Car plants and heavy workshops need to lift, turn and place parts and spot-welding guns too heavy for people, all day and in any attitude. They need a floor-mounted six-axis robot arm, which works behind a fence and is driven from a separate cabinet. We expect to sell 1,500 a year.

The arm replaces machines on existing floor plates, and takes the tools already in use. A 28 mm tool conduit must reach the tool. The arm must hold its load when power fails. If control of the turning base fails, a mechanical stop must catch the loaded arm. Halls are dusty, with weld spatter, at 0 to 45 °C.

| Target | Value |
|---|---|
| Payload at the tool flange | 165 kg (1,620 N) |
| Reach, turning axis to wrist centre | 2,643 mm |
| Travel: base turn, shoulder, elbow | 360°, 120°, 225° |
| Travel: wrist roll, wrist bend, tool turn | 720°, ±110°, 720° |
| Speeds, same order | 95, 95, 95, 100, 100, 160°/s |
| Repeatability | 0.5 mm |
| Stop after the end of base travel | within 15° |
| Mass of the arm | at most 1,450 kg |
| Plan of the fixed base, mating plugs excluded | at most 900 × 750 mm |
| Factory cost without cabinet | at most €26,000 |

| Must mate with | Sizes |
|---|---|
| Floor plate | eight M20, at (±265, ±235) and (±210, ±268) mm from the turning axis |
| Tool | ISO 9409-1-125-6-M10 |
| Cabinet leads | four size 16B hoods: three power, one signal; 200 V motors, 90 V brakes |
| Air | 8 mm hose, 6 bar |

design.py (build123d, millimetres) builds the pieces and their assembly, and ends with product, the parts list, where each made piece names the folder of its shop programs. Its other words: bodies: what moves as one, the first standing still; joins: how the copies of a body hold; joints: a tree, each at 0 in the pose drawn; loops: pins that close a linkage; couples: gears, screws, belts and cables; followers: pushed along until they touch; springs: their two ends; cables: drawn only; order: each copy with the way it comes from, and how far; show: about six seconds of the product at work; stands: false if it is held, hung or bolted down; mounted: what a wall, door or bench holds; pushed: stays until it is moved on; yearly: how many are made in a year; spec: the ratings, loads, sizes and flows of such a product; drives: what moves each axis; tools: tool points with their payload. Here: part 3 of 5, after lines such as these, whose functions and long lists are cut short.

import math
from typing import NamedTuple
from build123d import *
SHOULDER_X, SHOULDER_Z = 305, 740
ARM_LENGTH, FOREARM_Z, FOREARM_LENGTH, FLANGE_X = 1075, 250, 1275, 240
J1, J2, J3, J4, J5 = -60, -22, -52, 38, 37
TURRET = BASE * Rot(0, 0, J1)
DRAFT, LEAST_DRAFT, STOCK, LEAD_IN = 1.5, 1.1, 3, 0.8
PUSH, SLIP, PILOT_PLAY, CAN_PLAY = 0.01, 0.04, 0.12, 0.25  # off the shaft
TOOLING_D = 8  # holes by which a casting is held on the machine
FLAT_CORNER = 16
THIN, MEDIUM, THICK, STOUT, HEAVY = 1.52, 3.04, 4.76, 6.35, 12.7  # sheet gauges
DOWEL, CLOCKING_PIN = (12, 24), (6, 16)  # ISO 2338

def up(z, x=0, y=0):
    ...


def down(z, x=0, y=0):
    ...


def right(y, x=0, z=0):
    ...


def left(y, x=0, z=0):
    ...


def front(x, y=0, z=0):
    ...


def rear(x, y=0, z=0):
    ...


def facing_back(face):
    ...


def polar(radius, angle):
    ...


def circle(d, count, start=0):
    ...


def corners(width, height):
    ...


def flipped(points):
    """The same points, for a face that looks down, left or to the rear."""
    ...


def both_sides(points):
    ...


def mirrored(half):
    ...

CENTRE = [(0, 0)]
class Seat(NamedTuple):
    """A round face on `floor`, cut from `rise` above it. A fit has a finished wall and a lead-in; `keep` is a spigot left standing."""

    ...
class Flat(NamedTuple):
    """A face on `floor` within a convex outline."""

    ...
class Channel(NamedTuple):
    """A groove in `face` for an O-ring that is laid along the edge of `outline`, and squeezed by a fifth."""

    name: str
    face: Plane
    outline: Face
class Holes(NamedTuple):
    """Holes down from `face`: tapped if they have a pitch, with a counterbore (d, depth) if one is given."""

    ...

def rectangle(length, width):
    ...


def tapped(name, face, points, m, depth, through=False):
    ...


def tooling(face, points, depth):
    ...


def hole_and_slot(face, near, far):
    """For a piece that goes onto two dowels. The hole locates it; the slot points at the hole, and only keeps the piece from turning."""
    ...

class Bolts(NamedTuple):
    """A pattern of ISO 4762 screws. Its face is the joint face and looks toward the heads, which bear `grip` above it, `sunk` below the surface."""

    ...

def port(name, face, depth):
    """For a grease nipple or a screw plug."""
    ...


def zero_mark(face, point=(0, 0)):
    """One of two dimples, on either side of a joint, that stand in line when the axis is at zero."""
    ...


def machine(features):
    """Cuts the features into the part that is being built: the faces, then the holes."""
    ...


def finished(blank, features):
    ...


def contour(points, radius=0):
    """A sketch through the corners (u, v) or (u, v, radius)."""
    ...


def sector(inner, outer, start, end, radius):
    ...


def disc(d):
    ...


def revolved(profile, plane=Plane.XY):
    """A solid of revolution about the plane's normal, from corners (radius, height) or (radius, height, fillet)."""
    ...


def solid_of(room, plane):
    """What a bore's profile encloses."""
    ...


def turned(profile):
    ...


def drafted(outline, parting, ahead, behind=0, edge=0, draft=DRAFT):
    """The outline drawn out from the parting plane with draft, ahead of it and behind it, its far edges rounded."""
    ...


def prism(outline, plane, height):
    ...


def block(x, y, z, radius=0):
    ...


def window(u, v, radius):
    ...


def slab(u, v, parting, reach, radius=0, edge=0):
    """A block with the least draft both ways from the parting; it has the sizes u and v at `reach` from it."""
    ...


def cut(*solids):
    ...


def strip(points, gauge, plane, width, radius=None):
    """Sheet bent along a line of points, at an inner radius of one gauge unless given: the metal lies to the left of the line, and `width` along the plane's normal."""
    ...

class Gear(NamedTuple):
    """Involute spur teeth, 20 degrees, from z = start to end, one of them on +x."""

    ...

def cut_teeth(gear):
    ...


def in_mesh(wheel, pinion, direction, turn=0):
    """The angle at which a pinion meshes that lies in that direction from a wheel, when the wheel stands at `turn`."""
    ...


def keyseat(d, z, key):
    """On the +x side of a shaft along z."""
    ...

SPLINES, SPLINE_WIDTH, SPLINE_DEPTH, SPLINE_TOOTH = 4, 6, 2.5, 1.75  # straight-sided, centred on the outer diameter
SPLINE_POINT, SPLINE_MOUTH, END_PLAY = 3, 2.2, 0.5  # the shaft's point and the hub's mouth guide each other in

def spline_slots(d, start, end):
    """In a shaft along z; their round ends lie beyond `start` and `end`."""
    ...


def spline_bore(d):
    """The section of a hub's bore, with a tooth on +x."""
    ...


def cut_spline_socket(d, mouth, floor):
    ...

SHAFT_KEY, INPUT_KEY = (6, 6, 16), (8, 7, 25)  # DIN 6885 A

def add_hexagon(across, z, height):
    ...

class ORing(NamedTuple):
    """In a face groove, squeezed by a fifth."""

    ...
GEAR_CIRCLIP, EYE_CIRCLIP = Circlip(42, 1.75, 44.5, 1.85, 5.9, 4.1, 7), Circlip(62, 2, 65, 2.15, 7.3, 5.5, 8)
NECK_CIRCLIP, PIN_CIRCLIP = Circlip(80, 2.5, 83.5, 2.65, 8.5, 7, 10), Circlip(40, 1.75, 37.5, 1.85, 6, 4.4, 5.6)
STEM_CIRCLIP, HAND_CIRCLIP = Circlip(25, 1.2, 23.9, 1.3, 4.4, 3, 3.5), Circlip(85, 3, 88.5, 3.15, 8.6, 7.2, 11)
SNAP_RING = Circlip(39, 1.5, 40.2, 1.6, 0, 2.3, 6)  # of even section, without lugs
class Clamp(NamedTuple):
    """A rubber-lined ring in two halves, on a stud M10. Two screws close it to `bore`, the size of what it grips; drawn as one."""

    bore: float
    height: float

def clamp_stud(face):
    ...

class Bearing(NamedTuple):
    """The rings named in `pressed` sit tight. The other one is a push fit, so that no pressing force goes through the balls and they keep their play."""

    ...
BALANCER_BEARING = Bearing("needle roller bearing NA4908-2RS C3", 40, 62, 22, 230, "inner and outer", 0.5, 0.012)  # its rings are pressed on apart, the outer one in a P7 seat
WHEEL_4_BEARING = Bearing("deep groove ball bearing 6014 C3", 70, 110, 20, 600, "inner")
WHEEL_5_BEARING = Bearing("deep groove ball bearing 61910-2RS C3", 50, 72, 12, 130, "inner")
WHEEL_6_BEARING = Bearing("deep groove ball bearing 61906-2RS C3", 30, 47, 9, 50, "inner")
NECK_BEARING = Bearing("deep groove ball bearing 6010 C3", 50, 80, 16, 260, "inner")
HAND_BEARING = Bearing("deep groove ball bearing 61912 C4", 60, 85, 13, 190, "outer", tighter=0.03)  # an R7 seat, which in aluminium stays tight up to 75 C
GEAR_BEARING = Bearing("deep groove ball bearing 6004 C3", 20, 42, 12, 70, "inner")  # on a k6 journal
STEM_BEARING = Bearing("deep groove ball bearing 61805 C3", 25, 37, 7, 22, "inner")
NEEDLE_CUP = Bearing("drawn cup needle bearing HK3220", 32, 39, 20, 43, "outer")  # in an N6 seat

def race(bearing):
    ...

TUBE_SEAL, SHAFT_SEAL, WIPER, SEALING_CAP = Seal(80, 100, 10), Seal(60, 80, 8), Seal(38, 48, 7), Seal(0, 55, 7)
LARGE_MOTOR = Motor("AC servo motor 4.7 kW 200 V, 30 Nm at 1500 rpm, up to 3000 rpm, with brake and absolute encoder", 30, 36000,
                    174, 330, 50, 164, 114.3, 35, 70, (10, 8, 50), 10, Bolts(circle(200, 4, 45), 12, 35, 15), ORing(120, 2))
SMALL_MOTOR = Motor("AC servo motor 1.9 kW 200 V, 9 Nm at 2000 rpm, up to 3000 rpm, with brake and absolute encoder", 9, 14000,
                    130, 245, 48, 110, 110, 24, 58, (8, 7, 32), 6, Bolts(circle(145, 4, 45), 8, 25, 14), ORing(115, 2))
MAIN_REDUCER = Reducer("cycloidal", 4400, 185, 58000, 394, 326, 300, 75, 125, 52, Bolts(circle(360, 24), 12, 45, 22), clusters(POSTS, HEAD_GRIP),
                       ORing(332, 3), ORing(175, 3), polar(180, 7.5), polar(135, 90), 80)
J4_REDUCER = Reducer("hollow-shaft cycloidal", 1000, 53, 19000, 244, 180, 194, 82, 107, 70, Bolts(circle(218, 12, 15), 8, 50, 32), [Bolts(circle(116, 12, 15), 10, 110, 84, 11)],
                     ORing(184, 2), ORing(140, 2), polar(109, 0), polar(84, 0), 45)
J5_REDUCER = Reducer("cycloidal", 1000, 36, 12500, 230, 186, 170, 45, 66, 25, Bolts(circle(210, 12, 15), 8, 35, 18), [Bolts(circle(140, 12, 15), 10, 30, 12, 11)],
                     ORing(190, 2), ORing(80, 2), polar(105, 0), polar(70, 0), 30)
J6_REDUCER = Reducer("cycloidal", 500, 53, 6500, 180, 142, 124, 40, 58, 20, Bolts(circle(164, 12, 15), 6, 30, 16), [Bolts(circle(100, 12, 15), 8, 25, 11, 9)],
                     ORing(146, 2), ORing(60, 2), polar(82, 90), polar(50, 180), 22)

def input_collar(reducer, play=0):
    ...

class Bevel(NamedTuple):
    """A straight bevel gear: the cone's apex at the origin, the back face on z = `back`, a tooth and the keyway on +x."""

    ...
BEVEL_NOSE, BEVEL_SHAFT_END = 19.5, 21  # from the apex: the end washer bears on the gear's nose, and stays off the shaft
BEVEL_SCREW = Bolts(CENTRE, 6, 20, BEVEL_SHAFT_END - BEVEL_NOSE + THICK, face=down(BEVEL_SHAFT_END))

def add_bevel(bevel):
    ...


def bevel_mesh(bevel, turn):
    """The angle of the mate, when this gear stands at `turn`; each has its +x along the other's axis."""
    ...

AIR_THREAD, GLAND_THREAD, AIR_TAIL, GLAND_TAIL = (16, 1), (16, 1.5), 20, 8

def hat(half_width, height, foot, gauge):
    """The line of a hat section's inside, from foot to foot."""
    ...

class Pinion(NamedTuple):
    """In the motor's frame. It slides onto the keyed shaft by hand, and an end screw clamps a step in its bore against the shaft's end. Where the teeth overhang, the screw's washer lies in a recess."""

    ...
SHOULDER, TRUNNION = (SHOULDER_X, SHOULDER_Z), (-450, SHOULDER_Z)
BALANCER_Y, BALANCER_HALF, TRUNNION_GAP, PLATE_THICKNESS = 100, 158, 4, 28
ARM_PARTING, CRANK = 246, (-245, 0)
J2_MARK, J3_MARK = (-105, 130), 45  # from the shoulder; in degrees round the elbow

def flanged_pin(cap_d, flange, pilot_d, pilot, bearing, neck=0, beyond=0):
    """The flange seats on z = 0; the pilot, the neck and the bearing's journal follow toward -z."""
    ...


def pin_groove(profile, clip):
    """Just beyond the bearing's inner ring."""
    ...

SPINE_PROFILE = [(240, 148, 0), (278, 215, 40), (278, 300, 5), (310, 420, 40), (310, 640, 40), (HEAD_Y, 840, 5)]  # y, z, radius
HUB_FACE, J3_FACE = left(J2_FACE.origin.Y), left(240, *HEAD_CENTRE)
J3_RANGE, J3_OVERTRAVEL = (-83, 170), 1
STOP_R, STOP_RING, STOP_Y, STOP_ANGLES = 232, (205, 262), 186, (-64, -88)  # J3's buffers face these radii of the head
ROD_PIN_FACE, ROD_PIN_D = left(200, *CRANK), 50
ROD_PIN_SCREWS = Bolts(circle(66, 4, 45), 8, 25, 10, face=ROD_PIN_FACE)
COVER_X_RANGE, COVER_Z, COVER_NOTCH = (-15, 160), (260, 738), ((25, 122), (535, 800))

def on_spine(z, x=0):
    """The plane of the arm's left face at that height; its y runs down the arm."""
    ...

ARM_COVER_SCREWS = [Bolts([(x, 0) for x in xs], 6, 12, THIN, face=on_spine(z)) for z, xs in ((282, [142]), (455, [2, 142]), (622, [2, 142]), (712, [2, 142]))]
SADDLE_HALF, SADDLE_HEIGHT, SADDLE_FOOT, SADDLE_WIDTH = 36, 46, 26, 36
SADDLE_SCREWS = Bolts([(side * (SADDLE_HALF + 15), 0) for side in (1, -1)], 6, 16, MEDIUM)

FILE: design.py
def make_arm_cover():
    line = [tuple(on_spine(z).origin)[1:] for z in (COVER_Z[1], *[row[1] for row in SPINE_PROFILE[4:1:-1]], COVER_Z[0])]
    with BuildPart() as cover:
        add(strip(line, THIN, front(COVER_X_RANGE[0]), COVER_X_RANGE[1] - COVER_X_RANGE[0]))
        cut(prism(window(COVER_NOTCH[0], COVER_NOTCH[1], 6), right(330), 80))
        cut(prism(contour([(-30, 250), (36, 250), (-30, 404)]), right(330), 80))
        machine([screws.cleared("screw holes") for screws in ARM_COVER_SCREWS])
    return cover.part


def make_saddle():
    """Squeezes its liner onto the cable bundle, on the lower arm and on the elbow."""
    with BuildPart() as saddle:
        add(strip(hat(SADDLE_HALF, SADDLE_HEIGHT, SADDLE_FOOT, MEDIUM), MEDIUM, right(SADDLE_WIDTH / 2), SADDLE_WIDTH))
        machine([SADDLE_SCREWS.cleared("screw holes")])
    return saddle.part


LINER_WIDTH, LINER_SQUEEZE = 20, 2.7  # a tenth of its rubber
BUNDLE_Z, BUNDLE = (SADDLE_HEIGHT - MEDIUM) / 2, (49.4, 19.4)  # ten cables, packed in two rows


def make_saddle_liner():
    """Slit on its underside, to go round the bundle. Its back is bonded into the saddle, so that the moving cables can't work it out."""
    half, top = SADDLE_HALF - MEDIUM, SADDLE_HEIGHT - MEDIUM + LINER_SQUEEZE
    with BuildPart() as liner:
        with BuildSketch(right(LINER_WIDTH / 2)):
            add(contour([(-half, 0, 1), (half, 0, 1), (half, top, 6), (-half, top, 6)]))
            with Locations((0, BUNDLE_Z)):
                SlotOverall(*BUNDLE, mode=Mode.SUBTRACT)
            Rectangle(1, 2 * BUNDLE_Z, mode=Mode.SUBTRACT)
        extrude(amount=LINER_WIDTH)
    return liner.part


# ================================================================ Balancer
# Its frame lies on the trunnions, with x along the rod.
ROD_PIN = (Pos(SHOULDER_X - TRUNNION[0], 0, 0) * Rot(0, J2, 0) * Pos(CRANK[0], 0, CRANK[1])).position
ROD_REACH = ROD_PIN.length
BALANCER = TURRET * Pos(TRUNNION[0], BALANCER_Y, TRUNNION[1]) * Rot(0, -math.degrees(math.atan2(ROD_PIN.Z, ROD_PIN.X)), 0)
ROD = BALANCER * Pos(ROD_REACH, 0, 0)
ALONG_X = front(0).location
HOUSING_X, HOUSING_R, HOUSING_BORE, HOUSING_END = (-135, 130), 155, 254, -117
CAN_D, CAN_WALL, CAN_X = 273.05, 9.27, (120, 392)  # 10 inch schedule 40 pipe
CAN_SPIGOT, CAN_BORE = 271, 256
LUGS, LUG_R = corners(178, 256), 22
PLATE_X, SPRING_SEAT, SPRING_STEP, BUSH_FACE = (CAN_X[1], 405), 384, 10, 418
GUIDE_D, GUIDE_END, GUIDE_BORE, BUSH_LENGTH = 70, 275, 44, 40  # two bushes, far apart, guide the rod
TIE_BOLTS = Bolts(LUGS, 16, 300, PLATE_X[1] - HOUSING_X[1], face=front(HOUSING_X[1]))  # 45 N m, to spare the front plate's lugs
BOLT_FACE_BORE = 270
END_COVER_D, END_COVER_SEAT = 150, HOUSING_X[0] + MEDIUM
END_COVER_SCREWS = Bolts(circle(112, 4), 6, 12, MEDIUM, face=rear(END_COVER_SEAT))
ROD_D, ROD_THREAD, BUSH_D = 38, (24, 2), WIPER.d
ROD_GROUND_D = ROD_D - 0.09  # its hard chrome brings it to e7, which runs free in the bushes once they are pressed in
BUSH_X = (GUIDE_END, BUSH_FACE - WIPER.width - BUSH_LENGTH)
EYE_R, EYE_HALF, EYE_SHANK, PISTON_FACE, PISTON_BACK, NUT_SEAT = 42, 20, -75, -601, -623, -604  # from the rod pin
# The springs pull with 11.6 kN at the least and 22 kN at the most. With the payload they leave J2 4330 N m at the worst, and its motor 27 N m in lifting.
# The can is closed in a press. To pin or free the rod, four jack screws in the end cover's holes push the piston.
SPRING_NAMES = ["Outer spring", "Middle spring", "Inner spring"]  # ground square at both ends, shot-peened and preset
# Wire, outer diameter, active coils, free length and hand; neighbours are wound opposite ways, so that they can't interlock.
SPRINGS = [(21, 246, 7.9, 750, "right"), (17, 194, 9.3, 690, "left"), (13, 150, 11.4, 640, "right")]
SPRING_STEPS = len(SPRINGS) * SPRING_STEP
SPRING_LENGTHS = [SPRING_SEAT - ROD_REACH - PISTON_FACE - 2 * k * SPRING_STEP for k in range(len(SPRINGS))]


def lug_outline():
    with BuildSketch() as outline:
        Circle(CAN_D / 2 + 6)
        RectangleRounded(2 * (LUGS[0][0] + LUG_R), 2 * (LUGS[0][1] + LUG_R), LUG_R)
    return outline.sketch


def spring_steps(face, way):
    """Corners of the steps that centre the nested springs, from the outermost inward."""
    return [((outer - 2 * wire) / 2 - 1, face + way * (k + step) * SPRING_STEP) for k, (wire, outer, *_) in enumerate(SPRINGS) for step in (0, 1)]


HOUSING_ROOM = [(44, HOUSING_X[0] - 5), (44, HOUSING_END), (HOUSING_BORE / 2, HOUSING_END, 10), (HOUSING_BORE / 2, HOUSING_X[1] + 5)]


def housing_casting():
    back, mouth, (lug_y, lug_z) = HOUSING_X[0], HOUSING_X[1] + STOCK, (reach + LUG_R for reach in LUGS[0])
    with BuildPart() as housing:
        add(revolved([(0, back), (HOUSING_R - 21, back, 8), (HOUSING_R, back + 20, 8), (HOUSING_R, -62, 4), (HOUSING_R - 7, -54, 3), (HOUSING_R - 7, -46, 3), (HOUSING_R - 3, -40, 4),
                      (HOUSING_R - 3, 60), (CAN_D / 2 + 6.5, mouth), (0, mouth)], front(0)))
        add(slab((mouth - 86, mouth + 30), (-lug_z, lug_z), right(0), lug_y, 14, 11))
        add(drafted(disc(112), right(0), BALANCER_HALF + STOCK, BALANCER_HALF + STOCK))
        add(drafted(disc(26), up(0, -20), HOUSING_R + 10, draft=1))
        cut(solid_of(HOUSING_ROOM, front(0)), block((mouth, 200), (-200, 200), (-200, 200)))
    return housing.part


HOUSING_CUTS = [
    Seat("mouth", front(HOUSING_X[1]), 380),
    Seat("can seat", front(CAN_X[0]), CAN_SPIGOT, HOUSING_X[1] - CAN_X[0], fit=True),
    TIE_BOLTS.tapped("tie bolts"),
    Seat("cover seat", rear(END_COVER_SEAT), END_COVER_D + 2),
    END_COVER_SCREWS.tapped("cover screws", 15),
    Holes("vents", rear(HOUSING_X[0]), [polar(112, 90 + k * 8) for k in (-1.5, -0.5, 0.5, 1.5)], TOOLING_D, 20, through=True),
    tooling(rear(HOUSING_X[0]), [polar(112, 270)], 20),
    tapped("lifting eye", up(HOUSING_R + 10, -20), CENTRE, 12, 20),
    *[Seat("trunnion face", face, 124) for face in (left(BALANCER_HALF), right(-BALANCER_HALF))],
    *[Seat("bearing seat", face.offset(-BALANCER_BEARING.width), 2 * BALANCER_BEARING.seat, BALANCER_BEARING.width, fit=True) for face in (left(BALANCER_HALF), right(-BALANCER_HALF))],
    *[Seat("pin relief", face.offset(-BALANCER_BEARING.width - 2), BALANCER_BEARING.d - 10, 2) for face in (left(BALANCER_HALF), right(-BALANCER_HALF))],
]


def make_balancer_housing():
    return finished(housing_casting(), HOUSING_CUTS)


def make_end_cover():
    return finished(prism(disc(END_COVER_D), END_COVER_SCREWS.face, MEDIUM), [END_COVER_SCREWS.cleared("screw holes")])


CAN = [(CAN_D / 2 - CAN_WALL, CAN_X[0], 1), ((CAN_SPIGOT - CAN_PLAY) / 2, CAN_X[0], LEAD_IN), ((CAN_SPIGOT - CAN_PLAY) / 2, HOUSING_X[1] + 2), (CAN_D / 2, HOUSING_X[1] + 2),
       (CAN_D / 2, CAN_X[1], 1), (CAN_BORE / 2, CAN_X[1], LEAD_IN), (CAN_BORE / 2, SPRING_SEAT - 2), (CAN_D / 2 - CAN_WALL, SPRING_SEAT - 2)]


def make_can():
    return turned(CAN)


PLATE_INSIDE = [((CAN_BORE - CAN_PLAY) / 2, PLATE_X[0]), ((CAN_BORE - CAN_PLAY) / 2, SPRING_SEAT, LEAD_IN), *spring_steps(SPRING_SEAT, -1), (GUIDE_D / 2, SPRING_SEAT - SPRING_STEPS),
                (GUIDE_D / 2, GUIDE_END, LEAD_IN)]  # turned all over
PLATE_BORE = [(BUSH_D / 2, GUIDE_END, LEAD_IN), (BUSH_D / 2, GUIDE_END + BUSH_LENGTH), (GUIDE_BORE / 2, GUIDE_END + BUSH_LENGTH), (GUIDE_BORE / 2, BUSH_X[1]), (BUSH_D / 2, BUSH_X[1]), (BUSH_D / 2, BUSH_FACE, LEAD_IN)]
BOLT_FACE = [(BOLT_FACE_BORE / 2, BUSH_FACE), (BOLT_FACE_BORE / 2, PLATE_X[1])]
OVER_LUGS = 179


def front_plate_casting():
    parting, corners_inside = PLATE_X[0] - STOCK, [corner[:2] for corner in PLATE_INSIDE]
    # Each round of the inner side carries its stock at its far end, and widens toward the parting.
    inside = [(r + STOCK + (x - min(far for radius, far in corners_inside if radius == r)) * math.tan(math.radians(DRAFT)), x - STOCK) for r, x in corners_inside]
    with BuildPart() as plate:
        add(drafted(lug_outline(), front(parting), PLATE_X[1] - parting + 2, edge=3))
        add(revolved([(125, PLATE_X[1] + 1), *inside, (0, GUIDE_END - STOCK), (0, BUSH_FACE + STOCK), (60, BUSH_FACE + STOCK)], front(0)))
        cut(prism(disc(GUIDE_BORE - 2 * STOCK), front(GUIDE_END - 10), 200))
    return plate.part


FRONT_PLATE_HOLES = [TIE_BOLTS._replace(grip=PLATE_X[1] - PLATE_X[0]).on(front(PLATE_X[0])).cleared("tie bolts")]


def make_front_plate():
    with BuildPart() as plate:
        add(front_plate_casting())
        add(turned([(OVER_LUGS, PLATE_X[0]), *PLATE_INSIDE, *PLATE_BORE, *BOLT_FACE, (OVER_LUGS, PLATE_X[1])]).moved(ALONG_X), mode=Mode.INTERSECT)
        machine(FRONT_PLATE_HOLES)
    return plate.part


PISTON_HUB = PISTON_FACE + SPRING_STEPS
PISTON = [(12.5, NUT_SEAT), (28, NUT_SEAT), (28, PISTON_BACK, LEAD_IN), (65, PISTON_BACK), (125, PISTON_FACE - 12), (125, PISTON_FACE, 1), *spring_steps(PISTON_FACE, 1), (12.5, PISTON_HUB, LEAD_IN)]
NUT_HEIGHT, NUT_COLLAR, EYE_THREAD, NUT_THREAD, ROD_END = 21.5, 28.7, 30, 38, NUT_SEAT - 32
ROD_PROFILE = [(0, ROD_END), (12, ROD_END, 1.5), (12, PISTON_HUB), (ROD_GROUND_D / 2, PISTON_HUB, 0.4), (ROD_GROUND_D / 2, EYE_SHANK, 0.4), (10.5, EYE_SHANK), (10.5, EYE_SHANK + 4),
               (12, EYE_SHANK + 4), (12, EYE_SHANK + EYE_THREAD, 1.5), (0, EYE_SHANK + EYE_THREAD)]


def make_bush():
    bore, rim = (ROD_D + 0.06) / 2, (BUSH_D + 0.03) / 2
    return turned([(bore, 0, LEAD_IN), (rim, 0, LEAD_IN), (rim, BUSH_LENGTH, LEAD_IN), (bore, BUSH_LENGTH, LEAD_IN)])


def make_piston():
    return turned(PISTON)


def make_rod():
    return turned(ROD_PROFILE)


def make_rod_nut():
    with BuildPart() as nut:
        add_hexagon(36, 0, NUT_HEIGHT)
        add(turned([(ROD_THREAD[0] / 2, 0), (21.5, 0, 3.5), (21.5, NUT_HEIGHT, 3.5), (ROD_THREAD[0] / 2, NUT_HEIGHT)]), mode=Mode.INTERSECT)
        add(turned([(ROD_THREAD[0] / 2, NUT_HEIGHT), (16.9, NUT_HEIGHT), (16.9, NUT_COLLAR, 2.5), (ROD_THREAD[0] / 2, NUT_COLLAR)]))
    return nut.part


def make_spring(k):
    wire, outer = SPRINGS[k][:2]
    return revolved([(outer / 2 - wire, 0), (outer / 2, 0), (outer / 2, SPRING_LENGTHS[k]), (outer / 2 - wire, SPRING_LENGTHS[k])])


EYE_CUTS = [
    Seat("bearing seat", left(-BALANCER_BEARING.width / 2), 2 * BALANCER_BEARING.seat, EYE_HALF + BALANCER_BEARING.width / 2, fit=True),
    Seat("pin relief", left(-EYE_HALF - 0.5), BALANCER_BEARING.d - 8, EYE_HALF - BALANCER_BEARING.width / 2 + 0.5),
    EYE_CIRCLIP.undercut(left(BALANCER_BEARING.width / 2)),
    Seat("shoulder", rear(EYE_SHANK), 70),
    Holes("rod thread", rear(EYE_SHANK), CENTRE, ROD_THREAD[0], EYE_THREAD + 4, ROD_THREAD[1]),
]
EYE = [(EYE_R, EYE_R, EYE_R - 1), (-45, EYE_R, 40), (EYE_SHANK - STOCK, 21, 4)]


def rod_eye_casting():
    return drafted(contour(mirrored(EYE)), right(0), EYE_HALF, EYE_HALF, edge=2)


def make_rod_eye():
    return finished(rod_eye_casting(), EYE_CUTS)


ROD_PIN_PROFILE = flanged_pin(82, ROD_PIN_SCREWS.grip, ROD_PIN_D - SLIP, ROD_PIN_FACE.origin.Y - BALANCER_Y - BALANCER_BEARING.width / 2 - BALANCER_BEARING.overhang, BALANCER_BEARING, beyond=6.5)
ROD_PIN_GROOVE = pin_groove(ROD_PIN_PROFILE, PIN_CIRCLIP)


# ================================================================ Elbow
J3_CARRIER = left(J3_FACE.origin.Y)
J3_MOUNT = Plane((0, J3_FACE.origin.Y - 160, 0), (-1, 0, 0), (0, 1, 0))
J3_CASE_SCREWS, J3_MOTOR_SCREWS = MAIN_REDUCER.case_bolts(J3_CARRIER), LARGE_MOTOR.bolts(J3_MOUNT)
CUP_R, CUP_Y, CUP_BACK = 200, 128, 100
GEARBOX_X, GEARBOX_HALF, MOTOR_X, FOREARM_X, CHAMBER_X, CHAMBER_HALF = (122, 250), 150, 100, (290, 880), 200, 121
FIN = [(128, -148), (0, -152), (-60, -150), (-215, -90), (-215, -40), (-140, 110), (128, 110)]
FIN_X = (128, 148)
ELBOW_WEB, WEB_SIDE = [(20, 150), (145, -125), (244, 80), (244, 240), (135, 240), (135, 165), (110, 150)], 90  # ties the gearbox to the cup
THROAT = [(40, 190), (127, 178, 40), (127, 235), (140, 235), (140, 140)]  # the cup's rim runs into the gearbox's rear wall with a radius
EAR, BACK_LUG, EAR_TOP = (STOP_ANGLES[0] - J3_RANGE[0] + J3_OVERTRAVEL, 50), (82, 360 + STOP_ANGLES[1] - J3_RANGE[1] - J3_OVERTRAVEL), 212  # in degrees; they meet J3's buffers
JOINT_FACE = [(151, 166), (151, 0), (-15, -166), (-166, -166), (-166, 166)]  # leaves the cutter room beside the cup
RIM_LUGS, CUP_BOSSES = (138, 202), [right(CUP_BACK - 12, x, z) for x, z in ((-51, -128), (11, -133))]
MOTOR_PLATE_SCREWS = Bolts(flipped([(-134, -134), (-138, 0), (-134, 134), (0, 138), (134, 134), (138, 8), (71, -71), (-8, -138)]), 10, 30, 11, 11, rear(GEARBOX_X[0], 0, FOREARM_Z))
MOTOR_PLATE_DOWELS = [(-138, -70), (138, 70)]
FOREARM_RING = ORing(160, 3)
FOREARM_FLANGE, FOREARM_SPIGOT, FOREARM_NECK = 128, 150, 200
FOREARM_SCREWS = Bolts(circle(224, 12, 15), 10, 40, 20, face=front(FOREARM_X[0], 0, FOREARM_Z))
BRACKET_SCREWS = Bolts([(x, y) for x in (165, 215) for y in (-10, 70)], 8, 20, STOUT, face=up(FOREARM_Z + GEARBOX_HALF))
ELBOW_SADDLE = Plane((215, GEARBOX_HALF, 322), (0, 0, -1), (0, 1, 0))
ELBOW_SADDLE_SCREWS = SADDLE_SCREWS.on(ELBOW_SADDLE)
GEARBOX_INLET, GEARBOX_DRAIN = up(FOREARM_Z + GEARBOX_HALF, 170, -95), down(FOREARM_Z - GEARBOX_HALF - 1.5, 180, -70)


class Stage(NamedTuple):
    """A wrist motor, its pinion, and the wheel on the shaft that it drives; lengths count along the forearm from J3."""

    direction: float
    sockets: float
    wheel: Gear
    pinion_teeth: int
    bearing: Bearing
    bearing_x: float
    stock: tuple
    d: float
    start: float
    mouth: float  # of the socket that the shaft drives
    socket: float
    turn: float

    @property
    def pinion(self):
        return Pinion(Gear(self.wheel.module, self.pinion_teeth, self.wheel.start - MOTOR_X - 1, self.wheel.end - MOTOR_X + 1), SMALL_MOTOR)

    @property
    def mount(self):
        y, z = polar(self.wheel.radius + self.pinion.teeth.radius, self.direction)
        return front(MOTOR_X, y, FOREARM_Z + z).rotated((self.sockets, 0, 0))

    @property
    def rotor_turn(self):
        return in_mesh(self.wheel, self.pinion.teeth, self.direction, self.turn) - self.sockets

    @property
    def hub_end(self):
        return self.bearing_x + self.bearing.width

    @property
    def end(self):
        return self.mouth + self.socket - END_PLAY

    @property
    def splines(self):
        """The shaft floats between the ends of its rear slots and the floor of the socket."""
        return [*spline_slots(self.d, self.start, self.hub_end), *spline_slots(self.d, self.mouth - END_PLAY, self.end)]


J5_WHEEL, J5_PINION = Bevel(66, 33, 18, 72, 44, J5_REDUCER.input_d), Bevel(33, 66, 18, 80, 56, 0)
J6_WHEEL, J6_PINION, MITRE = Bevel(36, 26, 11, 40, 36, 20, True), Bevel(26, 36, 11, 44, 36, 0), Bevel(24, 24, 9, 40, 36, 20, True)
J4_FACE, STEM_LENGTH = front(FOREARM_X[1] + J4_REDUCER.seat, 0, FOREARM_Z), 240
# As the wrist goes on, the three shafts enter their sockets one after the other, each while its motor is turned slowly.
STAGES = {
    4: Stage(45, 270, Gear(2, 76, 174, 194), 24, WHEEL_4_BEARING, 204, (60.325, 6.35), 60, 189, J4_FACE.origin.X - J4_REDUCER.length, 38, J4),
    5: Stage(135, 180, Gear(2, 70, 151, 169), 30, WHEEL_5_BEARING, 174, (38.1, 4.76), 38, 162, FOREARM_LENGTH - STEM_LENGTH, 32, J4 + 180 - bevel_mesh(J5_WHEEL, 0)),
    6: Stage(225, 180, Gear(2, 60, 130, 146), 40, WHEEL_6_BEARING, 151, (20.637, 0), 20, 130, FOREARM_LENGTH - STEM_LENGTH, 26, J4 - bevel_mesh(J6_WHEEL, 0)),
}
WRIST_MOTOR_SCREWS = {axis: SMALL_MOTOR.bolts(stage.mount) for axis, stage in STAGES.items()}
TAIL_BEARING_X, STACK_PLAY = GEARBOX_X[0] - STEM_BEARING.width, 0.3  # a bearing in the motor plate closes the stack of wheels
RETAINER_D, RETAINER_BORE = 138, 100
RETAINER_SCREWS = Bolts(circle(124, 4), 5, 12, MEDIUM, face=rear(STAGES[4].bearing_x, 0, FOREARM_Z))


def gearbox_outline(inset, radius):
    half, cut_off = GEARBOX_HALF - inset, 10 - 0.41 * inset
    return contour([(half, half), (-half, half), (-half, -half), (cut_off, -half), (half, -cut_off)], radius)


def gearbox_room():
    axis = front(0, 0, FOREARM_Z)
    with BuildPart() as room:
        add(drafted(gearbox_outline(GEARBOX_HALF - CHAMBER_HALF, 30), axis.offset(GEARBOX_X[0] - STOCK - 1), CHAMBER_X - GEARBOX_X[0] + STOCK + 1, edge=4, draft=1))
        add(prism(contour(rectangle(2 * CHAMBER_HALF, 2 * CHAMBER_HALF), 30), axis.offset(GEARBOX_X[0] + 30), CHAMBER_X - GEARBOX_X[0] - 30))  # hollows the corner behind the screws
        add(revolved([(0, 190), (50, 190), (50, 234), (FOREARM_SPIGOT / 2 - STOCK, 234, 8), (FOREARM_SPIGOT / 2 - STOCK, 300), (0, 300)], axis))
    return room.part


def elbow_casting():
    seat, axis, parting, joint = J3_CARRIER.origin.Y - MAIN_REDUCER.seat + STOCK, front(0, 0, FOREARM_Z), right(0), GEARBOX_X[0] - STOCK
    room, floor = MAIN_REDUCER.body_d / 2 - STOCK, J3_CARRIER.origin.Y - MAIN_REDUCER.length - 3
    with BuildPart() as elbow:
        add(slab((90, GEARBOX_X[1] - 3), (FOREARM_Z - GEARBOX_HALF, FOREARM_Z + GEARBOX_HALF), parting, GEARBOX_HALF, 17, 13))
        add(slab((GEARBOX_X[0] + 4.5, 300), (0, 500), parting, GEARBOX_HALF + 5), mode=Mode.INTERSECT)
        split(bisect_by=BRACKET_SCREWS.face, keep=Keep.BOTTOM)
        add(prism(gearbox_outline(0, 22) & contour(JOINT_FACE, FLAT_CORNER + 8), axis.offset(joint), 10))
        add(revolved([(0, 240), (FOREARM_FLANGE + 6, 240), (FOREARM_FLANGE + 1, FOREARM_X[0] + STOCK), (0, FOREARM_X[0] + STOCK)], axis))
        add(revolved([(0, J3_MOUNT.origin.Y - STOCK), (120, J3_MOUNT.origin.Y - STOCK), (124, CUP_BACK, 6), (181, CUP_BACK, 10), (183, CUP_Y, 5), (CUP_R + 0.8, CUP_Y, 4), (CUP_R, seat), (0, seat)], left(0)))
        add(prism(contour(FIN, 15), front(100), 80) & slab(FIN_X, (-300, 300), parting, 220))
        add(drafted(contour([(140, -120), (160, -120), (240, 110), (140, 110)], 6), parting, 11, 11))
        add(drafted(contour(ELBOW_WEB, 10), right(WEB_SIDE), 0, GEARBOX_HALF - 1 - WEB_SIDE, draft=LEAST_DRAFT))
        add(drafted(contour(THROAT), right(CUP_Y), 0, GEARBOX_HALF - 1 - CUP_Y, draft=LEAST_DRAFT))
        add(drafted(sector(CUP_R + 8, STOP_RING[1], *EAR, 8), right(CUP_Y + 12), 0, EAR_TOP - CUP_Y - 12, edge=3, draft=LEAST_DRAFT))
        add(drafted(sector(*STOP_RING, *BACK_LUG, 8), right(seat - 1), 0, EAR_TOP - seat + 1, edge=3, draft=LEAST_DRAFT))
        foot = revolved([(190, CUP_Y + 4), (205, CUP_Y + 4), (240, seat - 0.5), (190, seat - 0.5)], left(0))
        add(foot & drafted(sector(180, 250, BACK_LUG[0] - 4, BACK_LUG[1] - 1, 5), right(CUP_Y), 0, 50))
        for angle in RIM_LUGS:
            add(drafted(sector(190, 216, angle - 5, angle + 5, 6), right(CUP_Y + 2), 0, 26))
        for boss in CUP_BOSSES:
            add(drafted(disc(26), boss.offset(-14), 14))
        cut(gearbox_room(), revolved([(0, seat + 1), (room, seat + 1), (room - 1.5, floor, 4), (53, floor), (53, 60), (0, 60)], left(0)))
    return elbow.part


ELBOW_CUTS = [
    Seat("reducer face", J3_CASE_SCREWS.face, 2 * CUP_R + 3),
    *MAIN_REDUCER.housing_cuts(J3_CARRIER)[1:],
    Flat("J3 motor face", facing_back(J3_MOUNT), rectangle(184, 184)),
    LARGE_MOTOR.seat("J3 motor", J3_MOUNT, 7),
    J3_MOTOR_SCREWS.tapped("J3 motor screws"),
    Flat("motor plate face", MOTOR_PLATE_SCREWS.face, flipped(JOINT_FACE)),
    Seat("retainer face", RETAINER_SCREWS.face, RETAINER_D + 2, STAGES[4].bearing_x - CHAMBER_X + 1),
    Seat("bearing seat", RETAINER_SCREWS.face.offset(-WHEEL_4_BEARING.width), 2 * WHEEL_4_BEARING.seat, WHEEL_4_BEARING.width, fit=True),
    RETAINER_SCREWS.tapped("retainer screws"),
    MOTOR_PLATE_SCREWS.tapped("motor plate screws"),
    Holes("dowel holes", MOTOR_PLATE_SCREWS.face, flipped(MOTOR_PLATE_DOWELS), DOWEL[0], DOWEL[1] / 2, reamed=True),
    Seat("forearm face", FOREARM_SCREWS.face, 2 * FOREARM_FLANGE + 14),
    Seat("forearm seat", FOREARM_SCREWS.face.offset(-10), FOREARM_SPIGOT, 10, fit=True),
    FOREARM_RING.groove(FOREARM_SCREWS.face),
    FOREARM_SCREWS.tapped("forearm screws"),
    BRACKET_SCREWS.tapped("bracket screws"),
    ELBOW_SADDLE_SCREWS.tapped("saddle screws"),
    tapped("ear holes", left(EAR_TOP), flipped([polar(STOP_R, angle) for angle in (24.5, 32, 39, 46.5)]), 10, 18),
    zero_mark(left(EAR_TOP), polar(CUP_R + 16, -J3_MARK)),
    tooling(front(FIN_X[1] + 4), [(-185, -62), (-85, -118), (-120, 45), (45, 45)], FIN_X[1] - FIN_X[0] + 8),
    *[port("grease port", face, 26) for face in CUP_BOSSES],
    *[port("gearbox port", face, 33) for face in (GEARBOX_INLET, GEARBOX_DRAIN)],
]


def make_elbow_housing():
    return finished(elbow_casting(), ELBOW_CUTS)


def make_retainer():
    """Clamps the J4 wheel's bearing into the housing."""
    with BuildPart() as ring:
        with BuildSketch(RETAINER_SCREWS.face):
            Circle(RETAINER_D / 2)
            Circle(RETAINER_BORE / 2, mode=Mode.SUBTRACT)
        extrude(amount=MEDIUM)
        machine([RETAINER_SCREWS.cleared("screw holes")])
    return ring.part


GEARBOX_SEAL = Channel("O-ring groove", facing_back(MOTOR_PLATE_SCREWS.face), gearbox_outline(21, 38).face())

MOTOR_PLATE_CUTS = [
    GEARBOX_SEAL,
    *hole_and_slot(facing_back(MOTOR_PLATE_SCREWS.face), *MOTOR_PLATE_DOWELS),
    Seat("bearing seat", front(TAIL_BEARING_X - STACK_PLAY, 0, FOREARM_Z), 2 * STEM_BEARING.seat, STEM_BEARING.width + STACK_PLAY, fit=True),
    Seat("hub relief", front(TAIL_BEARING_X - 2, 0, FOREARM_Z), STEM_BEARING.d - 5, 2),
    *[SMALL_MOTOR.seat("motor", stage.mount, GEARBOX_X[0] - MOTOR_X + 0.5) for stage in STAGES.values()],
    *[screws.tapped("motor screws") for screws in WRIST_MOTOR_SCREWS.values()],
    MOTOR_PLATE_SCREWS.cleared("screw holes"),
]


def make_motor_plate():
    return finished(prism(gearbox_outline(0, 22), front(MOTOR_X, 0, FOREARM_Z), GEARBOX_X[0] - MOTOR_X), MOTOR_PLATE_CUTS)


def wheel_profile(axis):
    """Each wheel runs in a bearing on its hub, and carries the next one's bearing in its back; the last has a tail for a second bearing."""
    stage, inner = STAGES[axis], STAGES.get(axis + 1)
    teeth, bearing, bore, end = stage.wheel, stage.bearing, stage.d / 2 - SPLINE_TOOTH, stage.hub_end
    if inner:
        floor = inner.hub_end
        back = [(bore, floor + 2), (inner.bearing.d / 2 - 2.5, floor + 2), (inner.bearing.d / 2 - 2.5, floor), (inner.bearing.seat, floor), (inner.bearing.seat, teeth.start, LEAD_IN)]
    else:
        back = [(bore, TAIL_BEARING_X, 0.4), (STEM_BEARING.journal, TAIL_BEARING_X, LEAD_IN), (STEM_BEARING.journal, GEARBOX_X[0]), (race(STEM_BEARING), GEARBOX_X[0]), (race(STEM_BEARING), teeth.start)]
    return [*back, (teeth.tip, teeth.start, 1), (teeth.tip, teeth.end, 1), (race(bearing), teeth.end), (race(bearing), stage.bearing_x), (bearing.journal, stage.bearing_x), (bearing.journal, end, LEAD_IN),
            (bore, end, SPLINE_MOUTH)]


def make_wheel(axis):
    stage = STAGES[axis]
    with BuildPart() as wheel:
        add(turned(wheel_profile(axis)))
        cut(prism(spline_bore(stage.d), up(MOTOR_X), stage.hub_end - MOTOR_X))
        cut_teeth(stage.wheel)
    return wheel.part


def shaft_blank(stage):
    """Pointed at both ends, and ground over its whole length."""
    (stock, wall), rim = stage.stock, (stage.d - SLIP) / 2
    bore, point = stock / 2 - wall if wall else 0, SPLINE_POINT - stock / 2 + rim
    return turned([(bore, stage.start), (rim, stage.start, point), (rim, stage.end, point), (bore, stage.end)])


def make_shaft(axis):
    return finished(shaft_blank(STAGES[axis]), STAGES[axis].splines)


# ---------------------------------------------------------------- Forearm and what it carries
J4_CASE_SCREWS = J4_REDUCER.case_screws.on(rear(FOREARM_X[1], 0, FOREARM_Z))  # their heads bear on a face turned into the flare
TUBE_R, TUBE_WALL, CLAMP_X, CLAMP_BOSS = 82, 11, (480, 680), 102
CONDUIT_D, CLAMP_HEIGHT = 28, 46
CONDUIT_CLAMP = Clamp(CONDUIT_D, CLAMP_HEIGHT)
CLAMPS = [up(FOREARM_Z + CLAMP_BOSS, x) for x in CLAMP_X]


SPIGOT_END, FRONT_WEB, FOREARM_BLOCK = FOREARM_X[0] - 8, (738, 750), up(FOREARM_Z + 158, 863)
# A seal in each of two webs keeps the grease of the gearbox and of the J4 reducer out of the tube
FOREARM_SEALS = [rear(SPIGOT_END + SHAFT_SEAL.width, 0, FOREARM_Z), front(FRONT_WEB[1] - SHAFT_SEAL.width, 0, FOREARM_Z)]
J4_INLET, J4_VENT = down(FOREARM_Z - 90, 762), right(-90, 762, FOREARM_Z)
WEB_HOLE, TUBE_BORE = SHAFT_SEAL.d / 2 - STOCK, TUBE_R - TUBE_WALL
FOREARM_ROOM = [(WEB_HOLE, SPIGOT_END - STOCK), (WEB_HOLE, 296), (TUBE_BORE - 6, 298, 8), (TUBE_BORE, 330, 20), (TUBE_BORE, FRONT_WEB[0] - 2, 8), (WEB_HOLE, FRONT_WEB[0]), (WEB_HOLE, FRONT_WEB[1]),
                (TUBE_BORE, FRONT_WEB[1], 6), (TUBE_BORE, 790, 30), (J4_REDUCER.body_d / 2 - STOCK, 848, 5), (J4_REDUCER.body_d / 2 - STOCK, FOREARM_X[1] + STOCK)]


def forearm_casting():
    start, end, parting = FOREARM_X[0], FOREARM_X[1] + STOCK, right(0, 0, FOREARM_Z)
    flange, collar, spigot = start + FOREARM_SCREWS.grip + STOCK, FOREARM_X[1] - J4_CASE_SCREWS.grip - STOCK, FOREARM_SPIGOT / 2 + STOCK
    with BuildPart() as forearm:
        add(revolved([(spigot, SPIGOT_END - STOCK), (spigot, start - STOCK), (FOREARM_FLANGE, start - STOCK), (FOREARM_FLANGE, flange - 1, 3), (97, flange + 7, 5), (90, 385, 60), (TUBE_R, 420, 60),
                      (TUBE_R, 735, 10), (90, 748, 10), (90, 772, 10), (86, 785, 30), (98, collar - 7, 5), (FOREARM_FLANGE, collar + 1, 3), (FOREARM_FLANGE, end), *FOREARM_ROOM[::-1]], front(0, 0, FOREARM_Z)))
        for x in CLAMP_X:
            add(drafted(disc(36), up(FOREARM_Z + TUBE_R - 6, x), 30, draft=6) & slab((x - 20, x + 20), (0, CLAMP_BOSS - 0.4), parting, 20))
        add(slab((849, FOREARM_X[1] - 3), (105, FOREARM_BLOCK.origin.Z - FOREARM_Z - 0.2), parting, 19, 5, 3))
    return forearm.part


FOREARM_CUTS = [
    Seat("spigot end", rear(SPIGOT_END, 0, FOREARM_Z), FOREARM_SPIGOT + 10),
    Seat("rear face", rear(FOREARM_X[0], 0, FOREARM_Z), 2 * FOREARM_FLANGE + 6, 8, fit=True, keep=FOREARM_SPIGOT - PILOT_PLAY),
    *[Seat("screw face", screws.face.offset(screws.grip), 2 * FOREARM_FLANGE + 6, 11, keep=FOREARM_NECK) for screws in (FOREARM_SCREWS, J4_CASE_SCREWS)],
    Seat("reducer face", facing_back(J4_CASE_SCREWS.face), 2 * FOREARM_FLANGE + 6),
    *J4_REDUCER.housing_cuts(J4_FACE)[1:3],
    *[Seat("seal seat", floor, SHAFT_SEAL.d, SHAFT_SEAL.width, fit=True) for floor in FOREARM_SEALS],
    FOREARM_SCREWS.cleared("flange screws"),
    J4_CASE_SCREWS.cleared("case screws"),
    *[clamp_stud(face) for face in CLAMPS],
    tapped("accessory holes", FOREARM_BLOCK, [(-2, -9), (-2, 9)], 8, 14),
    zero_mark(FOREARM_BLOCK, (8, 0)),
    *[port("grease port", face, 90 - TUBE_BORE + 1) for face in (J4_INLET, J4_VENT)],
]


def make_forearm():
    return finished(forearm_casting(), FOREARM_CUTS)


def make_j4_input():
    back, stage = -J4_REDUCER.length, STAGES[4]
    with BuildPart() as gear:
        add([prism(disc(J4_REDUCER.input_d), up(back), -back - 4), input_collar(J4_REDUCER)])
        cut(prism(disc(STAGES[5].d + 4), down(0), -back))
        cut_spline_socket(stage.d, back, back + stage.socket)
    return gear.part


BOX_X, BOX_Y, BOX_Z, BOX_WALL, LID = (-20, 325), (-70, 130), (455, 540), 4, 16
BRACKET_X, BRACKET_Y, BRACKET_BEND = (140, 240), (-40, 100), 9
BOX_SCREWS = Bolts([(x, y) for x in (BRACKET_X[0] - 24, BRACKET_X[1] + 24) for y in (-20, 80)], 6, 10, BOX_WALL, face=up(BOX_Z[0]))
LID_SCREWS = Bolts([(sum(BOX_X) / 2 + u, sum(BOX_Y) / 2 + v) for u, v in corners(325, 180)], 5, 20, LID - 6, 6, up(BOX_Z[1] - LID))
BOX_GLANDS = [front(BOX_X[1], 95, 490), front(BOX_X[1], 40, 490), down(BOX_Z[0], 70, 108)]
BRACKET_HOLES = [BRACKET_SCREWS.cleared("screw holes"), BOX_SCREWS.tapped("box screws", STOUT)]
BOX_HOLES = [LID_SCREWS.tapped("lid screws"), *[Holes("gland thread", face, CENTRE, GLAND_THREAD[0], BOX_WALL, GLAND_THREAD[1], through=True) for face in BOX_GLANDS]]


def make_box_bracket():
    height = BOX_Z[0] - BRACKET_SCREWS.face.origin.Z
    with BuildPart() as bracket:
        add(strip(hat((BRACKET_X[1] - BRACKET_X[0]) / 2, height, 40, STOUT), STOUT, left(BRACKET_Y[0], sum(BRACKET_X) / 2, BOX_Z[0]), BRACKET_Y[1] - BRACKET_Y[0], BRACKET_BEND))
        machine(BRACKET_HOLES)
    return bracket.part


def box_room():
    with BuildSketch() as room:
        add(window((BOX_X[0] + BOX_WALL, BOX_X[1] - BOX_WALL), (BOX_Y[0] + BOX_WALL, BOX_Y[1] - BOX_WALL), 0))
        with Locations(*LID_SCREWS.points):
            Circle(9, mode=Mode.SUBTRACT)
    return room.face()


def make_equipment_box():
    with BuildPart() as box:
        add(prism(window(BOX_X, BOX_Y, 8), up(BOX_Z[0]), BOX_Z[1] - BOX_Z[0] - LID))
        cut(prism(box_room(), up(BOX_Z[0] + BOX_WALL), 100))
        machine([BOX_SCREWS.cleared("screw holes"), *BOX_HOLES])
    return box.part


def make_box_lid():
    with BuildPart() as lid:
        add(prism(window(BOX_X, BOX_Y, 8), LID_SCREWS.face, LID))
        chamfer(lid.faces().sort_by(Axis.Z)[0].edges(), 1.5)
        fillet(lid.faces().sort_by(Axis.Z)[-1].edges(), 3)
        cut(prism(box_room(), LID_SCREWS.face, LID - BOX_WALL))
        machine([LID_SCREWS.cleared("screw holes")])
    return lid.part


# ================================================================ Wrist
WRIST_FACE, WRIST_R, BARREL_R, BARREL_Y = front(J4_FACE.origin.X - FOREARM_LENGTH), 120, 80, (-62, 91)
NECK_HALF, NECK_SIDE, NECK_CORNER, NECK_CORE, NECK_ROOT, WRIST_RECESS = 50, 62, 32, 76, -257, 6
J5_FACE, J5_TAIL, J6_TAIL = right(-140), 38, 21
J5_CASE_SCREWS, WRIST_SCREWS = J5_REDUCER.case_bolts(J5_FACE), J4_REDUCER.carrier_screws[0].on(facing_back(WRIST_FACE))
NECK_BEARINGS, NECK_MOUTH = (-J5_PINION.back, -J5_PINION.back - 52), -165
GEAR_BEARINGS, SPUR_TEETH, SPUR_DISTANCE = (J6_WHEEL.back, 100), Gear(2.5, 48, 124, 142), 120
LEG_Y = (92, 122)
# The left leg holds its bearing between a shoulder and a circlip. The inner ring floats on a hardened sleeve, which is also the track of the seal's lip
HAND_BEARING_Y = LEG_Y[0] + 2 + SHAFT_SEAL.width
HAND_CIRCLIP_Y = HAND_BEARING_Y + HAND_BEARING.width
BOSS_D, BOSS_PRESS = 54, 0.06  # the press opens the sleeve, and closes the bore in the boss, by half as much
TRACK_R, TRACK_END = HAND_BEARING.journal - BOSS_PRESS / 4, HAND_CIRCLIP_Y + 4
SEAL_SLEEVE = [(BOSS_D / 2, BARREL_Y[1], LEAD_IN), (TRACK_R, BARREL_Y[1], 0.4), (TRACK_R, TRACK_END - 3), (TRACK_R - 1, TRACK_END), (BOSS_D / 2, TRACK_END, 0.4)]
HUB_RELIEF = J6_WHEEL.hub_d + 2  # in the shoulder of each gear shaft's bearing
GEAR_SHOULDER, NECK_SHOULDER = GEAR_BEARINGS[1] + GEAR_BEARING.width, rear(NECK_BEARINGS[1] - NECK_BEARING.width)  # circlips take the bevel gears' thrust here
PAD, PAD_X = (64, 44, 12), -180  # the tilting housing meets a pad one degree past J5's range
PADS = [up(NECK_HALF, PAD_X), down(-NECK_HALF, PAD_X)]
PAD_SCREWS = Bolts([(0, -12), (0, 12)], 5, 10, 5, 7)
J4_OUTLET, J5_INLET = right(-NECK_SIDE, -235), left(NECK_SIDE, -205)
WRIST_LUG = up(138, -298)
BARREL_ROOM = [(J5_REDUCER.body_d / 2 - STOCK, J5_CASE_SCREWS.face.origin.Y - STOCK), (J5_REDUCER.body_d / 2 - STOCK, -72.5), (71, -72.5), (71, 5, 10), (52, J6_WHEEL.back - 3, 10), (17.5, J6_WHEEL.back - 3),
               (17.5, LEG_Y[1] + STOCK)]
NECK_ROOM = [(42, WRIST_FACE.origin.X - WRIST_RECESS), (41, NECK_MOUTH), (NECK_CORE / 2, NECK_MOUTH + 15), (NECK_CORE / 2, -40)]


def wrist_casting():
    start, seat, boss = NECK_ROOM[0][1], BARREL_ROOM[0][1], HAND_BEARING.bore / 2 + STOCK
    neck = mirrored([(NECK_SIDE - 1, NECK_HALF, NECK_CORNER), (1 - NECK_SIDE, NECK_HALF, NECK_CORNER)])
    with BuildPart() as wrist:
        add(revolved([(0, start), (WRIST_R, start), (WRIST_R, NECK_ROOT - 8, 8), (45, NECK_ROOT + 8), (0, NECK_ROOT + 8)], front(0)))
        add(prism(contour([*neck[:2], (-NECK_SIDE, 0), *neck[2:], (NECK_SIDE, 0)]), front(NECK_ROOT - 8), -NECK_ROOT - 32))
        fillet([e for e in wrist.edges().filter_by_position(Axis.X, NECK_ROOT, NECK_ROOT + 8) if e.length < 200], 8)
        add(drafted(contour(rectangle(32, 38), 5), up(0, WRIST_LUG.origin.X), WRIST_LUG.origin.Z, edge=3))
        add(revolved([(0, seat), (WRIST_R, seat), (WRIST_R, BARREL_Y[0] - 8, 6), (BARREL_R, BARREL_Y[0] + 1, 8), (BARREL_R, 48, 20), (67, BARREL_Y[1] - 8, 6), (boss, BARREL_Y[1] - 0.5),
                      (boss, LEG_Y[1] + STOCK), (0, LEG_Y[1] + STOCK)], left(0)))
        add(slab((5 - WRIST_R, -60), (BARREL_Y[0] - 12, -50), up(0), 24, 4, 3))
        cut(solid_of(BARREL_ROOM, left(0)), solid_of(NECK_ROOM, front(0)))
    return wrist.part


WRIST_CUTS = [
    *J4_REDUCER.carrier_cuts(WRIST_FACE, WRIST_RECESS),
    Seat("neck bearing seat", rear(NECK_BEARINGS[0]), 2 * NECK_BEARING.seat, NECK_BEARINGS[0] - NECK_MOUTH + 1, fit=True),
    NECK_CIRCLIP.undercut(NECK_SHOULDER),
    WRIST_SCREWS.tapped("carrier screws"),
    *J5_REDUCER.housing_cuts(J5_FACE),
    Seat("boss top", left(LEG_Y[1]), 80),
    Seat("sleeve seat", left(BARREL_Y[1]), 100, LEG_Y[1] - BARREL_Y[1], fit=True, keep=BOSS_D + BOSS_PRESS),
    Seat("gear bearing seat", left(GEAR_BEARINGS[0]), 2 * GEAR_BEARING.seat, LEG_Y[1] - GEAR_BEARINGS[0], fit=True),
    Seat("bore under the sleeve", left(BARREL_Y[1]), 2 * GEAR_BEARING.seat + BOSS_PRESS / 2, LEG_Y[1] - BARREL_Y[1]),
    Seat("hub relief", left(GEAR_BEARINGS[0] - 4), HUB_RELIEF),
    GEAR_CIRCLIP.undercut(left(GEAR_SHOULDER)),
    *[PAD_SCREWS.on(face).tapped("pad screws") for face in PADS],
    *[port("grease port", face, 22) for face in (J4_OUTLET, J5_INLET)],
    zero_mark(WRIST_LUG),
    zero_mark(up(WRIST_R, 0, -85)),
]


def make_wrist_body():
    return finished(wrist_casting(), WRIST_CUTS)


def make_seal_sleeve():
    return turned(SEAL_SLEEVE)


def make_pad():
    return finished(drafted(contour(rectangle(*PAD[:2]), 5), Plane.XY, PAD[2], edge=2, draft=5), [PAD_SCREWS.cleared("screw holes")])


# The J6 pinion runs in a needle cup behind its teeth and in a ball bearing at its tail, which also locates it endwise.
# The cup has a wider seat of its own, through which the ball bearing and the spacer pass. A snap ring shuts all three in.
CUP_AT, STEM_BEARING_AT, STEM_D = 66, 190, 30  # from the cones' apex
CUP_END, STEM_SHOULDER = CUP_AT + NEEDLE_CUP.width, STEM_BEARING_AT + STEM_BEARING.width
STEM_SPACER = [(r, z, 0.4) for r, z in ((16.5, CUP_END), (18.45, CUP_END), (18.45, STEM_BEARING_AT), (16.5, STEM_BEARING_AT))]


def make_j5_pinion():
    """With its hollow shank, which takes the middle shaft and carries the J6 pinion."""
    stage, journal, seats_end = STAGES[5], NECK_BEARING.journal, -NECK_SHOULDER.origin.X + 2
    with BuildPart() as pinion:
        add_bevel(J5_PINION)
        add(turned([(0, J5_PINION.back), (journal, J5_PINION.back), (journal, seats_end), (journal - 0.5, seats_end + 2), (journal - 0.5, STEM_LENGTH, LEAD_IN), (0, STEM_LENGTH)]))
        cut(solid_of([(NEEDLE_CUP.seat, 0), (NEEDLE_CUP.seat, CUP_END + STACK_PLAY), (STEM_BEARING.seat, CUP_END + STACK_PLAY), (STEM_BEARING.seat, STEM_SHOULDER), (17, STEM_SHOULDER),
                      (17, STEM_LENGTH)], Plane.XY))
        machine([SNAP_RING.undercut(down(CUP_AT))])
        cut_spline_socket(stage.d, STEM_LENGTH, STEM_LENGTH - stage.socket)
    return pinion.part


def make_j6_pinion():
    stage, hub, raceway_r, journal, groove = STAGES[6], J6_PINION.hub_d / 2, NEEDLE_CUP.journal, STEM_BEARING.journal, STEM_CIRCLIP.groove_d / 2
    with BuildPart() as pinion:
        add_bevel(J6_PINION)
        add(turned([(0, J6_PINION.back), (hub, J6_PINION.back), (hub, CUP_AT - 4), (raceway_r, CUP_AT - 4), (raceway_r, CUP_END + 2), (STEM_D / 2, CUP_END + 6),
                    (STEM_D / 2, STEM_BEARING_AT, LEAD_IN), (journal, STEM_BEARING_AT), (journal, STEM_SHOULDER),
                    (groove, STEM_SHOULDER), (groove, STEM_SHOULDER + STEM_CIRCLIP.slot), (journal - 0.1, STEM_SHOULDER + STEM_CIRCLIP.slot), (journal - 0.1, STEM_LENGTH, LEAD_IN), (0, STEM_LENGTH)]))
        cut_spline_socket(stage.d, STEM_LENGTH, STEM_LENGTH - stage.socket)
    return pinion.part


def make_stem_spacer():
    return turned(STEM_SPACER)


def spacer(bearing, length):
    bore, rim = bearing.bore / 2 + 0.1, race(bearing)
    return [(bore, 0, 0.4), (rim, 0, 0.4), (rim, length, 0.4), (bore, length, 0.4)]


NECK_SPACER = spacer(NECK_BEARING, NECK_BEARINGS[0] - NECK_BEARINGS[1] - NECK_BEARING.width)
GEAR_SPACER = spacer(GEAR_BEARING, GEAR_BEARINGS[1] - GEAR_BEARINGS[0] - GEAR_BEARING.width)
GEAR_SHAFT = [(0, BEVEL_SHAFT_END), (GEAR_BEARING.journal, BEVEL_SHAFT_END, LEAD_IN), (GEAR_BEARING.journal, GEAR_SHOULDER), (race(GEAR_BEARING), GEAR_SHOULDER), (race(GEAR_BEARING), SPUR_TEETH.start),
              (SPUR_TEETH.tip, SPUR_TEETH.start, 1), (SPUR_TEETH.tip, SPUR_TEETH.end, 1), (0, SPUR_TEETH.end)]
GEAR_KEYSEAT, GEAR_THREAD = keyseat(GEAR_BEARING.bore, 31, SHAFT_KEY), BEVEL_SCREW.tapped("end screw")
J6_INPUT_THREAD = BEVEL_SCREW.on(down(-J6_REDUCER.length - J6_TAIL)).tapped("end screw")


def make_neck_spacer():
    return turned(NECK_SPACER)


def make_gear_spacer():
    return turned(GEAR_SPACER)


def make_gear_shaft():
    with BuildPart() as shaft:
        add(turned(GEAR_SHAFT))
        machine([GEAR_KEYSEAT, GEAR_THREAD])
        cut_teeth(SPUR_TEETH)
    return shaft.part


# ---------------------------------------------------------------- Tilting housing and tool flange
J6_FACE, HAND_SIDE, LEG_R, COVER_TOP = front(220), -136, 85, 153
J6_CASE_SCREWS, LEG_SCREWS, FLANGE_SCREWS = J6_REDUCER.case_bolts(J6_FACE), J5_REDUCER.carrier_screws[0].on(J5_FACE), J6_REDUCER.carrier_screws[0].on(J6_FACE)
HAND_FRONT = J6_CASE_SCREWS.face.origin.X
WEDGE = [(BARREL_R + 3, 12, 10), (151, 106, 20), (HAND_FRONT + 8, 93)]  # on the parting
LEG = [(-LEG_R, LEG_R + 2, 82), (205, 74, 25)]
LEG_PLATE = [(-118, 118, 114), (40, 118, 150), (HAND_FRONT, 90, 10)]
LEG_PLATE_SCREWS = Bolts(both_sides([(143, 62), (165, 62), (165, 24)]), 10, 35, 16, 11, right(HAND_SIDE))
LEG_DOWELS = both_sides([(143, 42)])
WRIST_COVER_SCREWS = Bolts([(-76, 0), *both_sides([(60, 64), (186, 50)])], 6, 35, COVER_TOP - LEG_Y[1] - 8, 8, left(LEG_Y[1]))
J5_OUTLET, J6_INLET = right(HAND_SIDE - LEG_PLATE_SCREWS.grip - LEG_PLATE_SCREWS.sunk), left(COVER_TOP)
# The mitre gear and its end screw go in through a hole on their axis, which a cap closes
STEP_Y, PRESS_HOLE, MITRE_ROOM = BARREL_Y[0] + 4, 52, 28
CAP_FLOOR = right(STEP_Y + SEALING_CAP.width, SPUR_DISTANCE)
# The conduit's last clamp stands under the left leg, well behind the tool's face.
LEG_SLOPE = math.degrees(math.atan2(LEG[0][1] - LEG[1][1], LEG[1][0] - LEG[0][0]))
HAND_CLAMP = Plane(Pos(LEG[1][0], LEG_Y[0], -LEG[1][1]) * Rot(0, -LEG_SLOPE, 0) * Rot(LEAST_DRAFT, 0, 0) * down(0, -36, (LEG_Y[1] - LEG_Y[0]) / 2).location)


def cover_seal_outline():
    """Round both spur gears, with a waist between them."""
    radius, waist, middle = SPUR_TEETH.tip + 6.5, 14, SPUR_DISTANCE / 2
    angle = math.degrees(math.acos(middle / (radius + waist)))
    (u, v), neck = polar(radius, angle), polar(radius + waist, angle)[1] - waist
    with BuildSketch() as outline:
        with BuildLine():
            ThreePointArc((u, v), (-radius, 0), (u, -v))
            ThreePointArc((SPUR_DISTANCE - u, v), (SPUR_DISTANCE + radius, 0), (SPUR_DISTANCE - u, -v))
            for side in (1, -1):
                ThreePointArc((u, side * v), (middle, side * neck), (SPUR_DISTANCE - u, side * v))
        make_face()
    return outline.face()


COVER_SEAL = Channel("O-ring groove", left(LEG_Y[1]), cover_seal_outline())


def mitre_room():
    with BuildPart() as room:
        add(solid_of([(PRESS_HOLE / 2 - 1, STEP_Y), (PRESS_HOLE / 2 - 1, -42), (MITRE_ROOM, -36, 4), (MITRE_ROOM, J6_WHEEL.back - 3, 4), (17.5, J6_WHEEL.back - 3), (17.5, LEG_Y[1] + STOCK)], left(0, SPUR_DISTANCE)))
        add(block((SPUR_DISTANCE - 2, 170), (-30, 30), (0.5 - MITRE_ROOM, MITRE_ROOM - 0.5), 4))
        add(prism(disc(J6_REDUCER.body_d - 2 * STOCK), front(160), 30))
    return room.part


def hand_casting():
    parting = right(LEG_Y[0])
    with BuildPart() as hand:
        add(drafted(contour(mirrored(WEDGE)), parting, LEG_Y[0] - HAND_SIDE + STOCK, draft=LEAST_DRAFT))
        for x, radius in ((0, WRIST_R + 3), (SPUR_DISTANCE, 31)):
            cut(solid_of([(radius, 0), (radius + 2.5, 100)], right(STEP_Y, x)))
        add(drafted(contour(mirrored(LEG)), parting, 0, LEG_Y[1] + STOCK - LEG_Y[0], draft=LEAST_DRAFT))
        cut(mitre_room(), solid_of([(SHAFT_SEAL.d / 2 - 4, LEG_Y[0]), (SHAFT_SEAL.d / 2 - 3, LEG_Y[1] + STOCK)], left(0)))
    return hand.part
